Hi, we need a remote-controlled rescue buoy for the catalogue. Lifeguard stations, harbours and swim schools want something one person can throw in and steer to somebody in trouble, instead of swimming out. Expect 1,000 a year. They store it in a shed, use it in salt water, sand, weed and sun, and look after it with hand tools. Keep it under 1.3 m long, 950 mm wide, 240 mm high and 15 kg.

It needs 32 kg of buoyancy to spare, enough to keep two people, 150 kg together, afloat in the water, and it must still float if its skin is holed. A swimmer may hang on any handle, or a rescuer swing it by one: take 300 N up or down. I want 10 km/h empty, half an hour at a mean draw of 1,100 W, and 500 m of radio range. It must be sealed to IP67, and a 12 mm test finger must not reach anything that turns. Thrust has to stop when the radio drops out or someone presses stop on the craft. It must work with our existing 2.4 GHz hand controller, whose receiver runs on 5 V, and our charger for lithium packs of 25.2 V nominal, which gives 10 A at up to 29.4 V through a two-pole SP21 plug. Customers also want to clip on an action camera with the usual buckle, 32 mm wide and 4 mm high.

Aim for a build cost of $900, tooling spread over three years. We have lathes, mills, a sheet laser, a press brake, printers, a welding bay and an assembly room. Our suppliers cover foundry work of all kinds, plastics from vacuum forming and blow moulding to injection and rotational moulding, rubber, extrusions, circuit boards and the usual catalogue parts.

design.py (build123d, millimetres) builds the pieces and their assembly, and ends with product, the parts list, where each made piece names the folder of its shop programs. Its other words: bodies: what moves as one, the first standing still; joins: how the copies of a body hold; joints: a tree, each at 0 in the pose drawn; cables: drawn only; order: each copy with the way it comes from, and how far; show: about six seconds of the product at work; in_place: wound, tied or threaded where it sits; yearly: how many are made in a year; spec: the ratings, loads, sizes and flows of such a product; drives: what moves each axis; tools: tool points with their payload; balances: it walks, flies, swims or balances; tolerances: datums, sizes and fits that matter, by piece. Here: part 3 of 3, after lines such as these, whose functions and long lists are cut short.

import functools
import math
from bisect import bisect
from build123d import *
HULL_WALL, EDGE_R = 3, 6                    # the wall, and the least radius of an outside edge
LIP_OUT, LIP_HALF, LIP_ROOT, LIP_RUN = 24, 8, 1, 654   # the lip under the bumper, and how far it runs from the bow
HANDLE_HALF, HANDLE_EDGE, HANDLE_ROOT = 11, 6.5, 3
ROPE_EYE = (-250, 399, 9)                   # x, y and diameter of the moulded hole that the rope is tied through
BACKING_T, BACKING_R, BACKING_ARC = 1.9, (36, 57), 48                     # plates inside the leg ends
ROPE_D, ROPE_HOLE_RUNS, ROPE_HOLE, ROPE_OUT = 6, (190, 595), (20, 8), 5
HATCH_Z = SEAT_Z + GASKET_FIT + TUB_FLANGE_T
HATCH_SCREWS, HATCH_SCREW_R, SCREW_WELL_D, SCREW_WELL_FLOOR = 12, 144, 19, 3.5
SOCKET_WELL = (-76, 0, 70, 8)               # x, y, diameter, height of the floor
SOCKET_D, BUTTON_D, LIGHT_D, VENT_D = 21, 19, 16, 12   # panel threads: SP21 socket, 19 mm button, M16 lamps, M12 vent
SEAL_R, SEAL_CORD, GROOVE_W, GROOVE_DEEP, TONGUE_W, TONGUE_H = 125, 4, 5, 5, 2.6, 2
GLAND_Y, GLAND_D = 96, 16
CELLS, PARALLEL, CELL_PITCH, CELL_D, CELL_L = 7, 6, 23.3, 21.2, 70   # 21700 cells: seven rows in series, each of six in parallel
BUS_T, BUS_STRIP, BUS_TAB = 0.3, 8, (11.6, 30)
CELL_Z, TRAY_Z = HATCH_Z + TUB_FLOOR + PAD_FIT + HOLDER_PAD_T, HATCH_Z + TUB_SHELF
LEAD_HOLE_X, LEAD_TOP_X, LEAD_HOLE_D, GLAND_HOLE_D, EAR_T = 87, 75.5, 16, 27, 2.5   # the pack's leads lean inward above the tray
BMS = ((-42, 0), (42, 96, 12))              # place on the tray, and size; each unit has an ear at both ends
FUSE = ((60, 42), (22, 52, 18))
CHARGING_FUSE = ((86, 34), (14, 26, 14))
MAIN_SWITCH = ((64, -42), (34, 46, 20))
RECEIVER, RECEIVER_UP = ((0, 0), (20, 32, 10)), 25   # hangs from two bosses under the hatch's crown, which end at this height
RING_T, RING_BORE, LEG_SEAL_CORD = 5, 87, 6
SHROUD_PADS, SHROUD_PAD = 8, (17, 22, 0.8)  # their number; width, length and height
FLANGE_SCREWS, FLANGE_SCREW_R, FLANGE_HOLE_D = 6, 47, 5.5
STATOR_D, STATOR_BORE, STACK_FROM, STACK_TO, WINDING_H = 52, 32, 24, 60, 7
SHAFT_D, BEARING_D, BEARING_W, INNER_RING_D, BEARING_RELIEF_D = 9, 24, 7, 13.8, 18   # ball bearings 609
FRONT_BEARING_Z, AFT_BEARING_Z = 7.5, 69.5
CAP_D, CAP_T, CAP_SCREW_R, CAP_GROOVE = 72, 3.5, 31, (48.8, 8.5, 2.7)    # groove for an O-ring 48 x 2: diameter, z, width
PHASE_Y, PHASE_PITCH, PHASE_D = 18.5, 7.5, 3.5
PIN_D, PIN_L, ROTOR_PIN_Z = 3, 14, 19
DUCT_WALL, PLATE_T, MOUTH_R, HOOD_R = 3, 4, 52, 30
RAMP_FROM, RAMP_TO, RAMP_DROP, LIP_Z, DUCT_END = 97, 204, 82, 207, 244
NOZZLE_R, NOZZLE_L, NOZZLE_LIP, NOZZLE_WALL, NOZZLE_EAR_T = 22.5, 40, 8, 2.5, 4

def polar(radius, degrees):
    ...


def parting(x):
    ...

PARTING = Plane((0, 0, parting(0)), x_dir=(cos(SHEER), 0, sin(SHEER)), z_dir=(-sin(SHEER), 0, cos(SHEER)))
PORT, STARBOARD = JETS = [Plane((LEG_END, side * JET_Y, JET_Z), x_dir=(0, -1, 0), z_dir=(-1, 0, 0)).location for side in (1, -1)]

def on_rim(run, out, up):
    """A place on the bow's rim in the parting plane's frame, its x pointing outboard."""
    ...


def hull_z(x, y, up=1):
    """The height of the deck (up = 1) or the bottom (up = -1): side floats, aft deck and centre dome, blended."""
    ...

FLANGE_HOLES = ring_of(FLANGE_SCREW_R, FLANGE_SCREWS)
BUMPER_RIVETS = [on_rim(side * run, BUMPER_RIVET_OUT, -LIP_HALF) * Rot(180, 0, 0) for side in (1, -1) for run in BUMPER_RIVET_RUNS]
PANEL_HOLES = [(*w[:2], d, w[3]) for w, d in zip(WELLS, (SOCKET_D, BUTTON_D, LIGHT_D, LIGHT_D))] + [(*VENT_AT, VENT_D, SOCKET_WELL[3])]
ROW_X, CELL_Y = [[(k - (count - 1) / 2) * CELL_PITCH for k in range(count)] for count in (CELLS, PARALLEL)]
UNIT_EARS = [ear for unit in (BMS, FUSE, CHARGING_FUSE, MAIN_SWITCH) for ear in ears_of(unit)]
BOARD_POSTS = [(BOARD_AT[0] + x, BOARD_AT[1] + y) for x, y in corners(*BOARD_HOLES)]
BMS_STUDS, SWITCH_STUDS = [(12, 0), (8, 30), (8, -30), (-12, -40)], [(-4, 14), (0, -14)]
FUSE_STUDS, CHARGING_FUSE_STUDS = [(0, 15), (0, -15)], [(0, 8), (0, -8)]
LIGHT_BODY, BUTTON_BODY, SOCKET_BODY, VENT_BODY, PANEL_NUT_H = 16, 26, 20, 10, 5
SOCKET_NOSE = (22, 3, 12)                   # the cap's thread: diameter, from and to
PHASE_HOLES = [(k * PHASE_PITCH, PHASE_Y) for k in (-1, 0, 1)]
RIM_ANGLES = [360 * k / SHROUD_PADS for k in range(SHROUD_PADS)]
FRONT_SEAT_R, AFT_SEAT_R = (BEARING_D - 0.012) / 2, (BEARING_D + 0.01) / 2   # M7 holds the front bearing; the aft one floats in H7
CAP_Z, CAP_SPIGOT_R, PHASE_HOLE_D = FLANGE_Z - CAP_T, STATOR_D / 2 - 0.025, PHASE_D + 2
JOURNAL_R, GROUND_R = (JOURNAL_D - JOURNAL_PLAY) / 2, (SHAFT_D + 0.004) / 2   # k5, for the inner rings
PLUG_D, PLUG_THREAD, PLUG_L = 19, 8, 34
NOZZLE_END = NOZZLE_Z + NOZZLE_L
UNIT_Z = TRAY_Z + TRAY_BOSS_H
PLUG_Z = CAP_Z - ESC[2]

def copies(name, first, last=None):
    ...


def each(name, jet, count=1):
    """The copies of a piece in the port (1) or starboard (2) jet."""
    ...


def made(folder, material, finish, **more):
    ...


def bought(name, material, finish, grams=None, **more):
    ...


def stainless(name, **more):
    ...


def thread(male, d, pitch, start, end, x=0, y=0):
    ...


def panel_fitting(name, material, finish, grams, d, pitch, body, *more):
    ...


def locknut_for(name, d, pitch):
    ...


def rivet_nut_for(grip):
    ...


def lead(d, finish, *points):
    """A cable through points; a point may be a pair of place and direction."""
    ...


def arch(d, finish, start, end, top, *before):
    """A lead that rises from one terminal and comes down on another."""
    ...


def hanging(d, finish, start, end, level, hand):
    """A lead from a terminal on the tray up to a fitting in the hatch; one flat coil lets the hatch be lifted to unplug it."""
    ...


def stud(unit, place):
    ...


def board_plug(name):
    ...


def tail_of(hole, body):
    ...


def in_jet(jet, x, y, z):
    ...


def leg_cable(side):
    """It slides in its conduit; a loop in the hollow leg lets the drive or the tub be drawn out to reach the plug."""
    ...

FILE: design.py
def rope():
    """Knotted to each handle, threaded along inside the bumper, and slack in a loop under the bow."""
    (bow_hole, aft_hole), (x, y, _), inside = ROPE_HOLE_RUNS, ROPE_EYE, LIP_HALF + ROPE_D / 2 + 0.5
    knot = [(x - 8, y + 9, 16), (x - 16, y + 5, 22), (x - 13, y - 4, 25), (x - 22, y - 5, 19), (x - 32, y - 6, 12), (x - 34, y - 6, -4), (x - 27, y - 5, -15),
            (x - 12, y - 2, -17), (x - 1, y, -11), (x, y, 0), (x - 1, y, 12), (x - 8, y + 3, 19), (x - 17, y + 1, 17), (x - 19, y - 6, 21), (x - 10, y - 7, 21), (x + 15, y - 9, 19)]
    along = [(aft_hole + 58, 6, 23.5), (aft_hole + 22, 7.5, 23), (aft_hole, 6.5, 17), (aft_hole - 22, 4, inside)]
    along += [(bow_hole + 22 + (aft_hole - bow_hole - 44) * k / 8, 4, inside) for k in range(7, -1, -1)]
    along += [(bow_hole, 6.5, 17), (bow_hole - 14, 14, 22), (bow_hole - 38, 30, 12), (bow_hole - 62, 33, -10), (bow_hole - 84, 20, -35), (80, 2, -53), (42, -12, -64)]
    port = [Vector(p) for p in knot] + [on_rim(*p).position for p in along]
    points = port + [on_rim(0, -17, -68).position] + [Vector(p.X, -p.Y, p.Z) for p in port[::-1]]
    return lead(ROPE_D, "white cloth", *[tuple(PARTING.from_local_coords(p)) for p in points])


def put(names, way, travel):
    return {"put": names if isinstance(names, list) else [names], "from": list(way), "travel": travel}


def impeller_of(jet):
    return ("Right hand impeller-1", "Left hand impeller-1")[jet - 1]


def outward(jet, x, y):
    """A direction across a jet."""
    return [round(v, 4) for v in Vector(0, -x, y).normalized()]


def jet_steps(jet):
    one = lambda name: f"{name}-{jet}"
    front, aft = each("Bearing outer ring", jet, 2)
    front_inner, aft_inner = each("Bearing inner ring", jet, 2)
    rotor_pin, drive_pin = each("Cross pin", jet, 2)
    return [
        {"group": one("rotor"), "steps": [{"put": [one("Shaft")]}, put([aft, aft_inner], AHEAD, 80), put(one("Motor rotor"), AHEAD, 80), put(rotor_pin, (0, 1, 0), 30)]},
        {"group": one("cap"), "steps": [{"put": [one("Motor cap")]}, put(one("Cap seal"), ASTERN, 15), put([front, front_inner], ASTERN, 15),
                                        put(each("Lead bush", jet, 3), AHEAD, 20)]},
        {"group": one("drive"), "steps": [{"put": [one("Motor housing")]}, put(one("Lip seal"), ASTERN, 15),
                                          put(one("Wave spring"), AHEAD, 90), put(one("Motor stator"), AHEAD, 80), put("@" + one("rotor"), AHEAD, 270),
                                          put("@" + one("cap"), AHEAD, 30), put(each("Cap screw, thread lock", jet, 4), AHEAD, 20), put(one("Speed controller"), AHEAD, 20),
                                          put(each("Controller screw, thread lock", jet, 2), AHEAD, 80), put(one("Leg seal"), AHEAD, 80),
                                          put(one("Drive plug"), AHEAD, 20)]},   # the plug is on the leg's cable, drawn out of the leg to meet the drive
        put(one("Joint ring"), ASTERN, 20), put("@" + one("drive"), ASTERN, 120),
        put(each("Flange washer", jet, FLANGE_SCREWS), ASTERN, 90), put(each("Flange screw, nylon patch", jet, FLANGE_SCREWS), ASTERN, 110),
        {"group": one("duct"), "steps": [{"put": [one("Intake duct")]}, put(copies("M4 insert", 4 * jet + 1, 4 * jet + 4), ASTERN, 15)]},
        put("@" + one("duct"), ASTERN, 200), put(each("Duct screw, thread lock", jet, 4), ASTERN, 180),
        {"put": [drive_pin], "path": [[0, PIN_L - 1, 0], [-60, 0, 0]]}, put(impeller_of(jet), ASTERN, 60),
        put(one("Impeller washer"), ASTERN, 40), put(one("Impeller nut"), ASTERN, 40),
        {"group": one("stator"), "steps": [{"put": [one("Pump stator")]}, put(one("Tail bush"), ASTERN, 30),
                                           {"put": [one("Bush clip")], "path": [[0, 16, 0], [10, 0, 0]]}]},
        put("@" + one("stator"), ASTERN, 30), put(one("Nozzle"), ASTERN, 40), put(each("Nozzle screw, thread lock", jet, 4), ASTERN, 80),
        put(one("Shroud"), ASTERN, 320),
        *[put(screw, outward(jet, *polar(1, angle)), 15) for screw, angle in zip(each("Shroud screw, nylon patch", jet, SHROUD_PADS), RIM_ANGLES)],
        put(one("Grating"), FALL, 30), put(each("Grating screw", jet, 2), FALL, 25)]


def jet_joins(jet):
    one = lambda name: f"{name}-{jet}"
    return [[one("Motor stator"), one("Motor housing"), "glue"], [one("Lip seal"), one("Motor housing"), "press"],
            [each("Bearing outer ring", jet, 2)[0], one("Motor cap"), "press"], [one("Motor rotor"), one("Shaft"), "glue"],
            [one("Bush clip"), one("Tail bush"), "snap"],
            [each("Cross pin", jet, 2)[0], one("Shaft"), "press"], [one("Tail bush"), one("Pump stator"), "press"],
            *[[bush, one("Motor cap"), "press"] for bush in each("Lead bush", jet, 3)],
            *[[ring, one("Shaft"), "press"] for ring in each("Bearing inner ring", jet, 2)],
            *[[insert, one("Intake duct"), "press"] for insert in copies("M4 insert", 4 * jet + 1, 4 * jet + 4)]]


def turning(jet):
    return [*(f"{name}-{jet}" for name in ("Shaft", "Motor rotor", "Impeller washer", "Impeller nut")), impeller_of(jet),
            *each("Cross pin", jet, 2), *each("Bearing inner ring", jet, 2)]


def bus_rows():
    """Each bus plate, and the rows of cells that are laser-welded to it."""
    return [(f"Bus plate-{k + 1}", (k, k + 1)) for k in range(CELLS - 1)] + [("End bus plate-1", (0,)), ("End bus plate-2", (CELLS - 1,))]


RISE, FALL, AHEAD, ASTERN = (0, 0, 1), (0, 0, -1), (1, 0, 0), (-1, 0, 0)
GLAND_TOP = TRAY_Z + 25
CHEVRONS = [f"{side} {place} chevron" for side in ("Port", "Starboard") for place in ("aft", "fore")]
MOTOR = "frameless brushless motor 52 x 36, 25 V 900 W, 330 rpm/V, sensorless"
PACK_MINUS, PORT_MINUS, STARBOARD_MINUS, CHARGING_MINUS = (stud(BMS, place) for place in BMS_STUDS)
FUSE_IN, FUSE_OUT = (stud(FUSE, place) for place in FUSE_STUDS)
CHARGING_FUSE_IN, CHARGING_FUSE_OUT = (stud(CHARGING_FUSE, place) for place in CHARGING_FUSE_STUDS)
SWITCH_IN, SWITCH_OUT = (stud(MAIN_SWITCH, place) for place in SWITCH_STUDS)

product = {
    "name": "Remote-controlled rescue buoy, twin waterjet boat",
    "yearly": 1000,
    "pieces": {
        "Hull": made("hull", "HDPE", "#ff6414 plastic"),
        "Hatch": made("hatch", "ASA", "#2c2c31 plastic"),
        "Camera clip": made("camera_clip", "PA6-GF30", "black plastic"),
        "Tub": made("tub", "PC-ABS V0", "dark grey plastic"),
        "Tray": made("tray", "PC-ABS V0", "light grey plastic"),
        "Cell holder": made("cell_holder", "PC-ABS V0", "black plastic"),
        "Bus plate": made("bus_plate", "copper", "copper"),
        "End bus plate": made("end_bus_plate", "copper", "copper"),
        "Shock pad": made("shock_pad", "foam", "black foam"),      # both pads: soft EVA
        "Side pad": made("side_pad", "foam", "black foam"),
        "Tub gasket": made("tub_gasket", "foam", "black rubber"),   # soft closed-cell EPDM sponge, 35 kPa at a quarter's squeeze
        "Control board": made("control_board", "FR4", "green"),
        "Bumper": made("bumper", "rubber EPDM", "#26262b rubber"),
        "Joint ring": made("joint_ring", "PA6-GF30", "black plastic"),
        "Backing plate": made("backing_plate", "aluminium 5052-H32", "aluminium"),
        "Motor housing": made("motor_housing", "aluminium A356", "dark grey paint"),
        "Motor cap": made("motor_cap", "aluminium 6061-T6", "aluminium"),
        "Shaft": made("shaft", "stainless steel 316", "stainless steel"),
        "Intake duct": made("intake_duct", "PA6-GF30", "black plastic"),
        "Right hand impeller": made("right_hand_impeller", "stainless steel 316", "stainless steel"),
        "Left hand impeller": made("left_hand_impeller", "stainless steel 316", "stainless steel"),
        "Pump stator": made("pump_stator", "PA6-GF30", "black plastic"),
        "Tail bush": made("tail_bush", "acetal (POM)", "black plastic"),
        "Nozzle": made("nozzle", "PA6-GF30", "black plastic"),
        "Grating": made("grating", "stainless steel 316", "stainless steel"),
        "Shroud": made("shroud", "ASA", "#f01e3c plastic"),
        **{name: bought("self-adhesive SOLAS retro-reflective tape, chevron 80 mm", "PVC", "white plastic", flexible=True) for name in CHEVRONS},
        "Foam core": bought("two-part polyurethane resin, poured, foams rigid to 27 kg/m3", "resin", "#e6d9a8 plastic", 850),   # the maker buys the resin and pours the core
        "Conduit": bought("corrugated nylon conduit hose 16 mm", "PA6", "black plastic", 18, flexible=True),
        "Hatch nut": rivet_nut_for(HULL_WALL),
        "Leg nut": rivet_nut_for(HULL_WALL + BACKING_T),
        "Leg seal": bought(f"ORING {CAP_D}x{LEG_SEAL_CORD}", "silicone", "red rubber"),
        "Hatch seal": bought(f"ORING {2 * SEAL_R - SEAL_CORD}x{SEAL_CORD}", "silicone", "red rubber"),
        "Cap seal": bought("ORING 48x2", "rubber NBR", "black rubber"),
        "Lead bush": bought("rubber sleeve grommet 13 long, for a 3.5 lead in a 5.5 hole", "rubber NBR", "black rubber"),
        "Cell": bought("high-drain lithium-ion cell 21700, 3.6 V 5.0 Ah 25 A, 15 milliohm", "steel", "#3aa06a plastic", 70),
        "Battery management board": bought("battery protection board 7S 25.2 V 80 A with balancing, thermistor and a one-way charging port", "aluminium", "aluminium", 85),
        "Fuse": bought("MIDI fuse 100 A 58 V in its holder", "PA6", "black plastic", 40),
        "Charging fuse": bought("mini blade fuse 15 A 58 V in its holder", "PA6", "black plastic", 10),
        "Main switch": bought("solid-state main switch 60 V 100 A with soft start", "aluminium", "#2848a0 paint", 60),
        "Receiver": bought("radio receiver 2.4 GHz 5 V with inner antenna and failsafe", "ABS", "black plastic", 12),
        "Light": panel_fitting("LED fog lamp 24 V 3 W (10 to 32 V), IP68, M16 with seal", "PC", "#f4f6fa plastic", 16, LIGHT_D, 1.5, LIGHT_BODY),
        "Power button": panel_fitting("latching push button switch 19 mm 36 V 3 A, IP67 with seal", "stainless steel 316", "grey plastic", 22, BUTTON_D, 1, BUTTON_BODY),
        "Charging socket": panel_fitting("charging socket SP21 two-pole 30 A, IP68 with seal", "PA6", "black plastic", 20, SOCKET_D, 1, SOCKET_BODY,
                                         thread(True, SOCKET_NOSE[0], 1.5, SOCKET_NOSE[2], SOCKET_NOSE[1])),
        "Charging cap": bought("sealing cap for an SP21 socket", "PA6", "#6f95e6 plastic", threads=[thread(False, SOCKET_NOSE[0], 1.5, *SOCKET_NOSE[1:])]),
        "Vent": panel_fitting("membrane pressure vent M12 x 1.5, IP68 with seal", "PA6", "black plastic", 2, VENT_D, 1.5, VENT_BODY),
        "M16 locknut": locknut_for("nylon locknut M16 x 1.5", 16, 1.5),
        "Button nut": locknut_for("panel nut M19 x 1", BUTTON_D, 1),
        "Socket nut": locknut_for("panel nut M21 x 1", SOCKET_D, 1),
        "Vent nut": locknut_for("nylon locknut M12 x 1.5", VENT_D, 1.5),
        "Gland": bought("GLAND M16", "PA6", "grey plastic"),
        "Motor stator": bought(MOTOR, "electrical steel M270-35A", "copper", 340),
        "Motor rotor": bought(MOTOR, "steel", "dark grey steel", 195),
        "Speed controller": bought("potted brushless motor driver (ESC) 36 V 60 A, sensorless, IP68", "aluminium", "#2848a0 paint", 105,
                                   threads=[thread(True, PLUG_D - 3, 1, PLUG_Z, PLUG_Z - PLUG_THREAD)]),
        "Drive plug": bought("keyed waterproof plug, 2 x 50 A and 3 signal poles, IP68", "PA6", "black plastic", 22, threads=[thread(False, PLUG_D - 3, 1, 0, -PLUG_THREAD)]),
        "Bearing inner ring": bought("ball bearing 609-2RS, 9 x 24 x 7, stainless", "stainless steel 420", "stainless steel"),
        "Bearing outer ring": bought("ball bearing 609-2RS, 9 x 24 x 7, stainless", "stainless steel 420", "stainless steel"),
        "Wave spring": bought("bearing preload wave washer 23.6 x 18.8 x 0.25, 3.6 high when free, 67 N at 1.6", "stainless steel 301", "stainless steel", flexible=True),
        "Bush clip": stainless("DIN6799 10"),
        "Lip seal": bought("double-lip rotary shaft seal 9 x 20 x 5", "rubber NBR", "black rubber"),
        "Cross pin": stainless("ISO2338 3x14"),
        "Impeller washer": stainless("ISO7089 M6"),
        "Impeller nut": stainless("ISO7040 M6"),
        "Hatch screw, nylon patch": stainless("ISO4762 M5x25"),   # drawn to 750 N, which the plastic under the washer bears for good
        "Hatch washer": stainless("ISO7089 M5"),
        "Flange screw, nylon patch": stainless("ISO4762 M5x25"),  # drawn to 1000 N
        "Flange washer": stainless("ISO7089 M5"),
        "Clamp screw, nylon patch": stainless("ISO4762 M4x12"),
        "Duct screw, thread lock": stainless("ISO4762 M4x12"),
        "Nozzle screw, thread lock": stainless("ISO4762 M4x35"),
        "Clip screw": stainless("ISO10642 M3x8"),
        "Cap screw, thread lock": stainless("ISO10642 M3x8"),
        "Shroud screw, nylon patch": bought("ISO10642 M3x8", "stainless steel 316", "#f01e3c paint"),   # heads in the shroud's colour
        "Controller screw, thread lock": stainless("ISO4762 M3x8"),
        "Tray screw": stainless("TAPPING 2.9x9.5"),
        "Receiver screw": stainless("TAPPING 2.9x9.5"),
        "Grating screw": stainless("TAPPING 2.9x9.5"),
        "Bumper rivet": bought("closed-end blind rivet 4.8 x 14", "aluminium", "aluminium", set=True),
        "M3 insert": stainless("INSERT M3x4"),
        "M4 insert": stainless("INSERT M4x8"),
    },
    "bodies": {"hull": [], "port rotor": turning(1), "starboard rotor": turning(2)},
    "joins": [*[[nut, "Hull-1", "stake"] for nut in copies("Hatch nut", 1, HATCH_SCREWS)],
              *[[f"Leg nut-{k + 1}", f"Backing plate-{k + 1}", "stake"] for k in range(2 * FLANGE_SCREWS)],
              *[[rivet, "Hull-1", "stake"] for rivet in copies("Bumper rivet", 1, len(BUMPER_RIVETS))],
              *[[f"{name}-1", "Hull-1", "glue"] for name in CHEVRONS],   # the tape's own adhesive, on the flame-treated hull
              *[[conduit, "Foam core-1", "glue"] for conduit in copies("Conduit", 1, 2)],   # the foam rises round them
              *[[f"Shock pad-{k}", f"Cell holder-{k}", "glue"] for k in (1, 2)],
              *[[pad, "Cell holder-1", "glue"] for pad in copies("Side pad", 1, 4)],
              *[[insert, "Tub-1", "press"] for insert in copies("M4 insert", 1, 4)],   # all inserts are knurled and melted in
              *[[insert, "Hatch-1", "press"] for insert in copies("M3 insert", 1, 4)],
              *[[plate, cell, "weld"] for plate, rows in bus_rows() for row in rows for cell in each("Cell", row + 1, PARALLEL)],
              *jet_joins(1), *jet_joins(2)],
    "joints": [{"name": f"{side} jet", "type": "hinge", "on": "hull", "moves": f"{side} rotor", "at": in_jet(jet, 0, 0, AFT_BEARING_Z), "axis": AHEAD}
               for side, jet in (("port", PORT), ("starboard", STARBOARD))],
    "drives": [{"joint": f"{side} jet", "by": [f"Motor stator-{jet}", f"Motor rotor-{jet}"], "rated": 1.1, "peak": 1.7, "speed": 7500 * 6}   # the peak is the controller's 60 A
               for side, jet in (("port", 1), ("starboard", 2))],
    "tolerances": {"Shaft": {"features": [{"at": [0, GROUND_R, AFT_BEARING_Z], "size": "js5", "ra": 0.4}]},
                   "Motor housing": {"features": [{"at": [AFT_SEAT_R, 0, AFT_BEARING_Z + BEARING_W / 2], "size": "JS7"}]},
                   "Motor cap": {"features": [{"at": [FRONT_SEAT_R, 0, FRONT_BEARING_Z + BEARING_W / 2], "size": "JS7"}]}},
    "tools": [{"on": "Hull-1", "at": [-280, 0, hull_z(-280, 0)], "payload_kg": 32}],   # no dry load: the rated buoyancy, which keeps 150 kg of people afloat
    "balances": True,   # it swims, 3 degrees bow up, with the impellers' axes 19 under water

    # Rail 25.2 V (21 to 29.4), 72 A at full throttle, from the pack of 7 x 6 cells, 30 Ah, 756 Wh:
    #   plus: pack - 100 A fuse - main switch (10 mm2), then 4 mm2 to each leg cable; minus: pack - management board - leg cables.
    #   Each leg cable (2 x 4 mm2 and the throttle pair) ends in the plug of a 60 A speed controller; three phase leads reach its motor (37 A).
    #   The control board measures the pack and trims full throttle to 7500 rpm.
    #   A 15 A fuse behind the main one guards the thin leads: the control board's supply, and the charging socket (10 A), whose minus
    #   goes to the management board's one-way port, so that its pins are dead.
    # Rail 25.2 V, 0.4 A, through the power button to the control board, which flashes the two lights and closes the main switch.
    #   The button is the stop: without it the main switch opens and both drives are dead.
    # Rail 5 V, 0.1 A, from the board's converter: microcontroller and receiver. There is no brake, and no encoder (back EMF).
    # The board's plugs are JST: supply VH 2, button XH 4, receiver XH 3, lights and main switch XH 2 (one pin-out), throttles PH 2.
    "cables": [
        rope(),
        # the charging cap's tether
        lead(2, "black rubber", ((SOCKET_WELL[0], 0, HATCH_Z + SOCKET_WELL[3] + SOCKET_NOSE[2] + 7), (0, 1, 0.4)),
             (SOCKET_WELL[0], 19, HATCH_Z + SOCKET_WELL[3] + SOCKET_NOSE[2] + 6), (SOCKET_WELL[0], 25, HATCH_Z + SOCKET_WELL[3] + 9),
             ((SOCKET_WELL[0], 14, HATCH_Z + SOCKET_WELL[3] + 1.5), (0, -1, 0))),
        arch(6.5, "red rubber", (LEAD_TOP_X, 0, FUSE_IN[2]), FUSE_IN, FUSE_IN[2] + 29, ((LEAD_HOLE_X, 0, CELL_Z + CELL_L + BUS_T), RISE)),
        arch(6.5, "red rubber", FUSE_OUT, SWITCH_IN, 160),
        arch(6.5, "black rubber", (-LEAD_TOP_X, 0, PACK_MINUS[2] - 4), PACK_MINUS, PACK_MINUS[2] + 19, ((-LEAD_HOLE_X, 0, CELL_Z), RISE),
             ((-LEAD_HOLE_X, 0, CELL_Z + CELL_L), RISE)),
        *[arch(4, "red rubber", SWITCH_OUT, (2.3, side * GLAND_Y, GLAND_TOP), 160) for side in (1, -1)],
        *[arch(4, "black rubber", minus, (-2.3, side * GLAND_Y, GLAND_TOP), 152) for side, minus in ((1, PORT_MINUS), (-1, STARBOARD_MINUS))],
        *[arch(2, "white rubber", board_plug(name), (0, side * (GLAND_Y - 3.5), GLAND_TOP), 142) for side, name in ((1, "port drive"), (-1, "starboard drive"))],
        leg_cable(1), leg_cable(-1),
        *[lead(PHASE_D, finish, (in_jet(jet, x, y, CAP_Z - 30), ASTERN), (in_jet(jet, x, y, STACK_FROM - WINDING_H), ASTERN))
          for jet in JETS for (x, y), finish in zip(PHASE_HOLES, ("red rubber", "yellow rubber", "blue rubber"))],
        arch(3, "white rubber", (-LEAD_HOLE_X, -5.5, UNIT_Z + 12), (BMS[0][0] - 10, -16, UNIT_Z + BMS[1][2]), UNIT_Z + 25,
             ((ROW_X[0] - 8, -4.6, CELL_Z + 25), (-1, -0.2, 1)), ((-LEAD_HOLE_X, -5.5, CELL_Z + 48), RISE)),
        arch(4, "red rubber", FUSE_OUT, CHARGING_FUSE_IN, 148),
        hanging(3, "red rubber", CHARGING_FUSE_OUT, (SOCKET_WELL[0], 3.5, tail_of(PANEL_HOLES[0], SOCKET_BODY)[2]), 172, -1),
        hanging(3, "black rubber", CHARGING_MINUS, (SOCKET_WELL[0], -3.5, tail_of(PANEL_HOLES[0], SOCKET_BODY)[2]), 143, 1),
        arch(1.8, "red rubber", CHARGING_FUSE_OUT, board_plug("supply"), 144),
        arch(1.8, "black rubber", PORT_MINUS, board_plug("supply"), 144),
        hanging(2.5, "grey rubber", board_plug("button"), tail_of(PANEL_HOLES[1], BUTTON_BODY), 146, -1),
        *[hanging(2.5, "grey rubber", board_plug(name), tail_of(hole, LIGHT_BODY), 158, hand)
          for name, hole, hand in zip(("port light", "starboard light"), PANEL_HOLES[2:4], (-1, 1))],
        arch(2.5, "grey rubber", board_plug("main switch"), (MAIN_SWITCH[0][0] - 11, MAIN_SWITCH[0][1] - 6, UNIT_Z + MAIN_SWITCH[1][2]), 144),
        hanging(2.5, "grey rubber", board_plug("receiver"), (*RECEIVER[0], HATCH_Z + RECEIVER_UP - RECEIVER[1][2]), 169, 1),
    ],
    "order": [
        {"put": ["Hull-1"]},
        *[{"put": [f"Backing plate-{k + 1}"], "path": [[10, 0, 0], [0, x, -y], [-50, 0, 0]]} for k, (x, y) in enumerate(2 * FLANGE_HOLES)],
        put(copies("Leg nut", 1, 2 * FLANGE_SCREWS), ASTERN, 30), put(copies("Hatch nut", 1, HATCH_SCREWS), RISE, 30),
        {"put": copies("Conduit", 1, 2), "in_place": "threaded"},   # from the bay down the hollow legs
        {"put": ["Foam core-1"], "in_place": "poured"},
        *jet_steps(1), *jet_steps(2),
        {"group": "tub", "steps": [{"put": ["Tub-1"]}, put(copies("M4 insert", 1, 4), RISE, 80), put(copies("Gland", 1, 2), RISE, 80), put(copies("M16 locknut", 1, 2), FALL, 80)]},
        put("Tub gasket-1", RISE, 30), put("@tub", RISE, 170),
        {"group": "pack", "steps": [{"put": ["Cell holder-1"]}, put(copies("Cell", 1, CELLS * PARALLEL), RISE, 20), put("Cell holder-2", RISE, 20),
                                    put([*copies("Bus plate", 1, CELLS - 1)[::2], "End bus plate-2"], RISE, 10),
                                    put([*copies("Bus plate", 1, CELLS - 1)[1::2], "End bus plate-1"], FALL, 10),
                                    put("Shock pad-1", FALL, 10), put("Shock pad-2", RISE, 10),
                                    put(["Side pad-1", "Side pad-4"], AHEAD, 15), put(["Side pad-2", "Side pad-3"], ASTERN, 15)]},
        put("@pack", RISE, 160),
        {"group": "tray", "steps": [{"put": ["Tray-1"]}, put(["Control board-1", "Battery management board-1", "Fuse-1", "Charging fuse-1", "Main switch-1"], RISE, 30),
                                    put(copies("Tray screw", 1, len(UNIT_EARS + BOARD_POSTS)), RISE, 45)]},
        put("@tray", RISE, 90), put(copies("Clamp screw, nylon patch", 1, 4), RISE, 90), put("Hatch seal-1", RISE, 30),
        {"group": "hatch", "steps": [{"put": ["Hatch-1"]}, put(copies("M3 insert", 1, 4), RISE, 10), put("Camera clip-1", RISE, 10), put(copies("Clip screw", 1, 4), RISE, 20),
                                     put([*copies("Light", 1, 2), "Power button-1", "Charging socket-1", "Vent-1"], RISE, 60),
                                     put([*copies("M16 locknut", 3, 4), "Button nut-1", "Socket nut-1", "Vent nut-1"], FALL, 40), put("Charging cap-1", RISE, 40),
                                     put("Receiver-1", FALL, 40), put(copies("Receiver screw", 1, 2), FALL, 60)]},
        put("@hatch", RISE, 40), put(copies("Hatch washer", 1, HATCH_SCREWS), RISE, 30), put(copies("Hatch screw, nylon patch", 1, HATCH_SCREWS), RISE, 55),
        put("Bumper-1", tuple(PARTING.x_dir), 520), put(copies("Bumper rivet", 1, len(BUMPER_RIVETS)), tuple(-PARTING.z_dir), 100),
        put([f"{name}-1" for name in CHEVRONS], RISE, 90),
    ],
    "show": [{"light": True, "seconds": 0.5},
             {"move": {"port jet": 1440, "starboard jet": -1440}, "seconds": 2.5, "steady": True},
             {"move": {"port jet": 2520}, "seconds": 1.5, "steady": True},
             {"move": {"starboard jet": -2520}, "seconds": 1.5, "steady": True}],
    "spec": {"size": [1154, 850, 209], "grams": 13900, "volts": 25.2, "watts": 1100, "ip": 67, "run_hours": 0.5, "rpm": 7500, "use": "outdoor, wet",   # watts: the mean draw; 1800 at full throttle
             "loads": [{"on": "Hull-1", "newtons": 300, "way": [0, 0, -1], "at": [-340, 415, parting(-340) + HANDLE_HALF]},   # a swimmer hangs on a handle
                       {"on": "Hull-1", "newtons": 300, "way": [0, 0, 1], "at": [-340, 415, parting(-340) - HANDLE_HALF]}],   # it is swung by one handle and thrown
             # The ends lie just inside grating and guard; the bore is the way between two vanes, of 1300 mm2 in all at the nozzle
             "flows": [{"of": "water", "bar": 0.6, "in": in_jet(jet, 0, 8 - MOUTH_R, LIP_Z - 35), "out": in_jet(jet, 0, 0, NOZZLE_END - NOZZLE_LIP - 2), "bore": 12} for jet in JETS]},
}
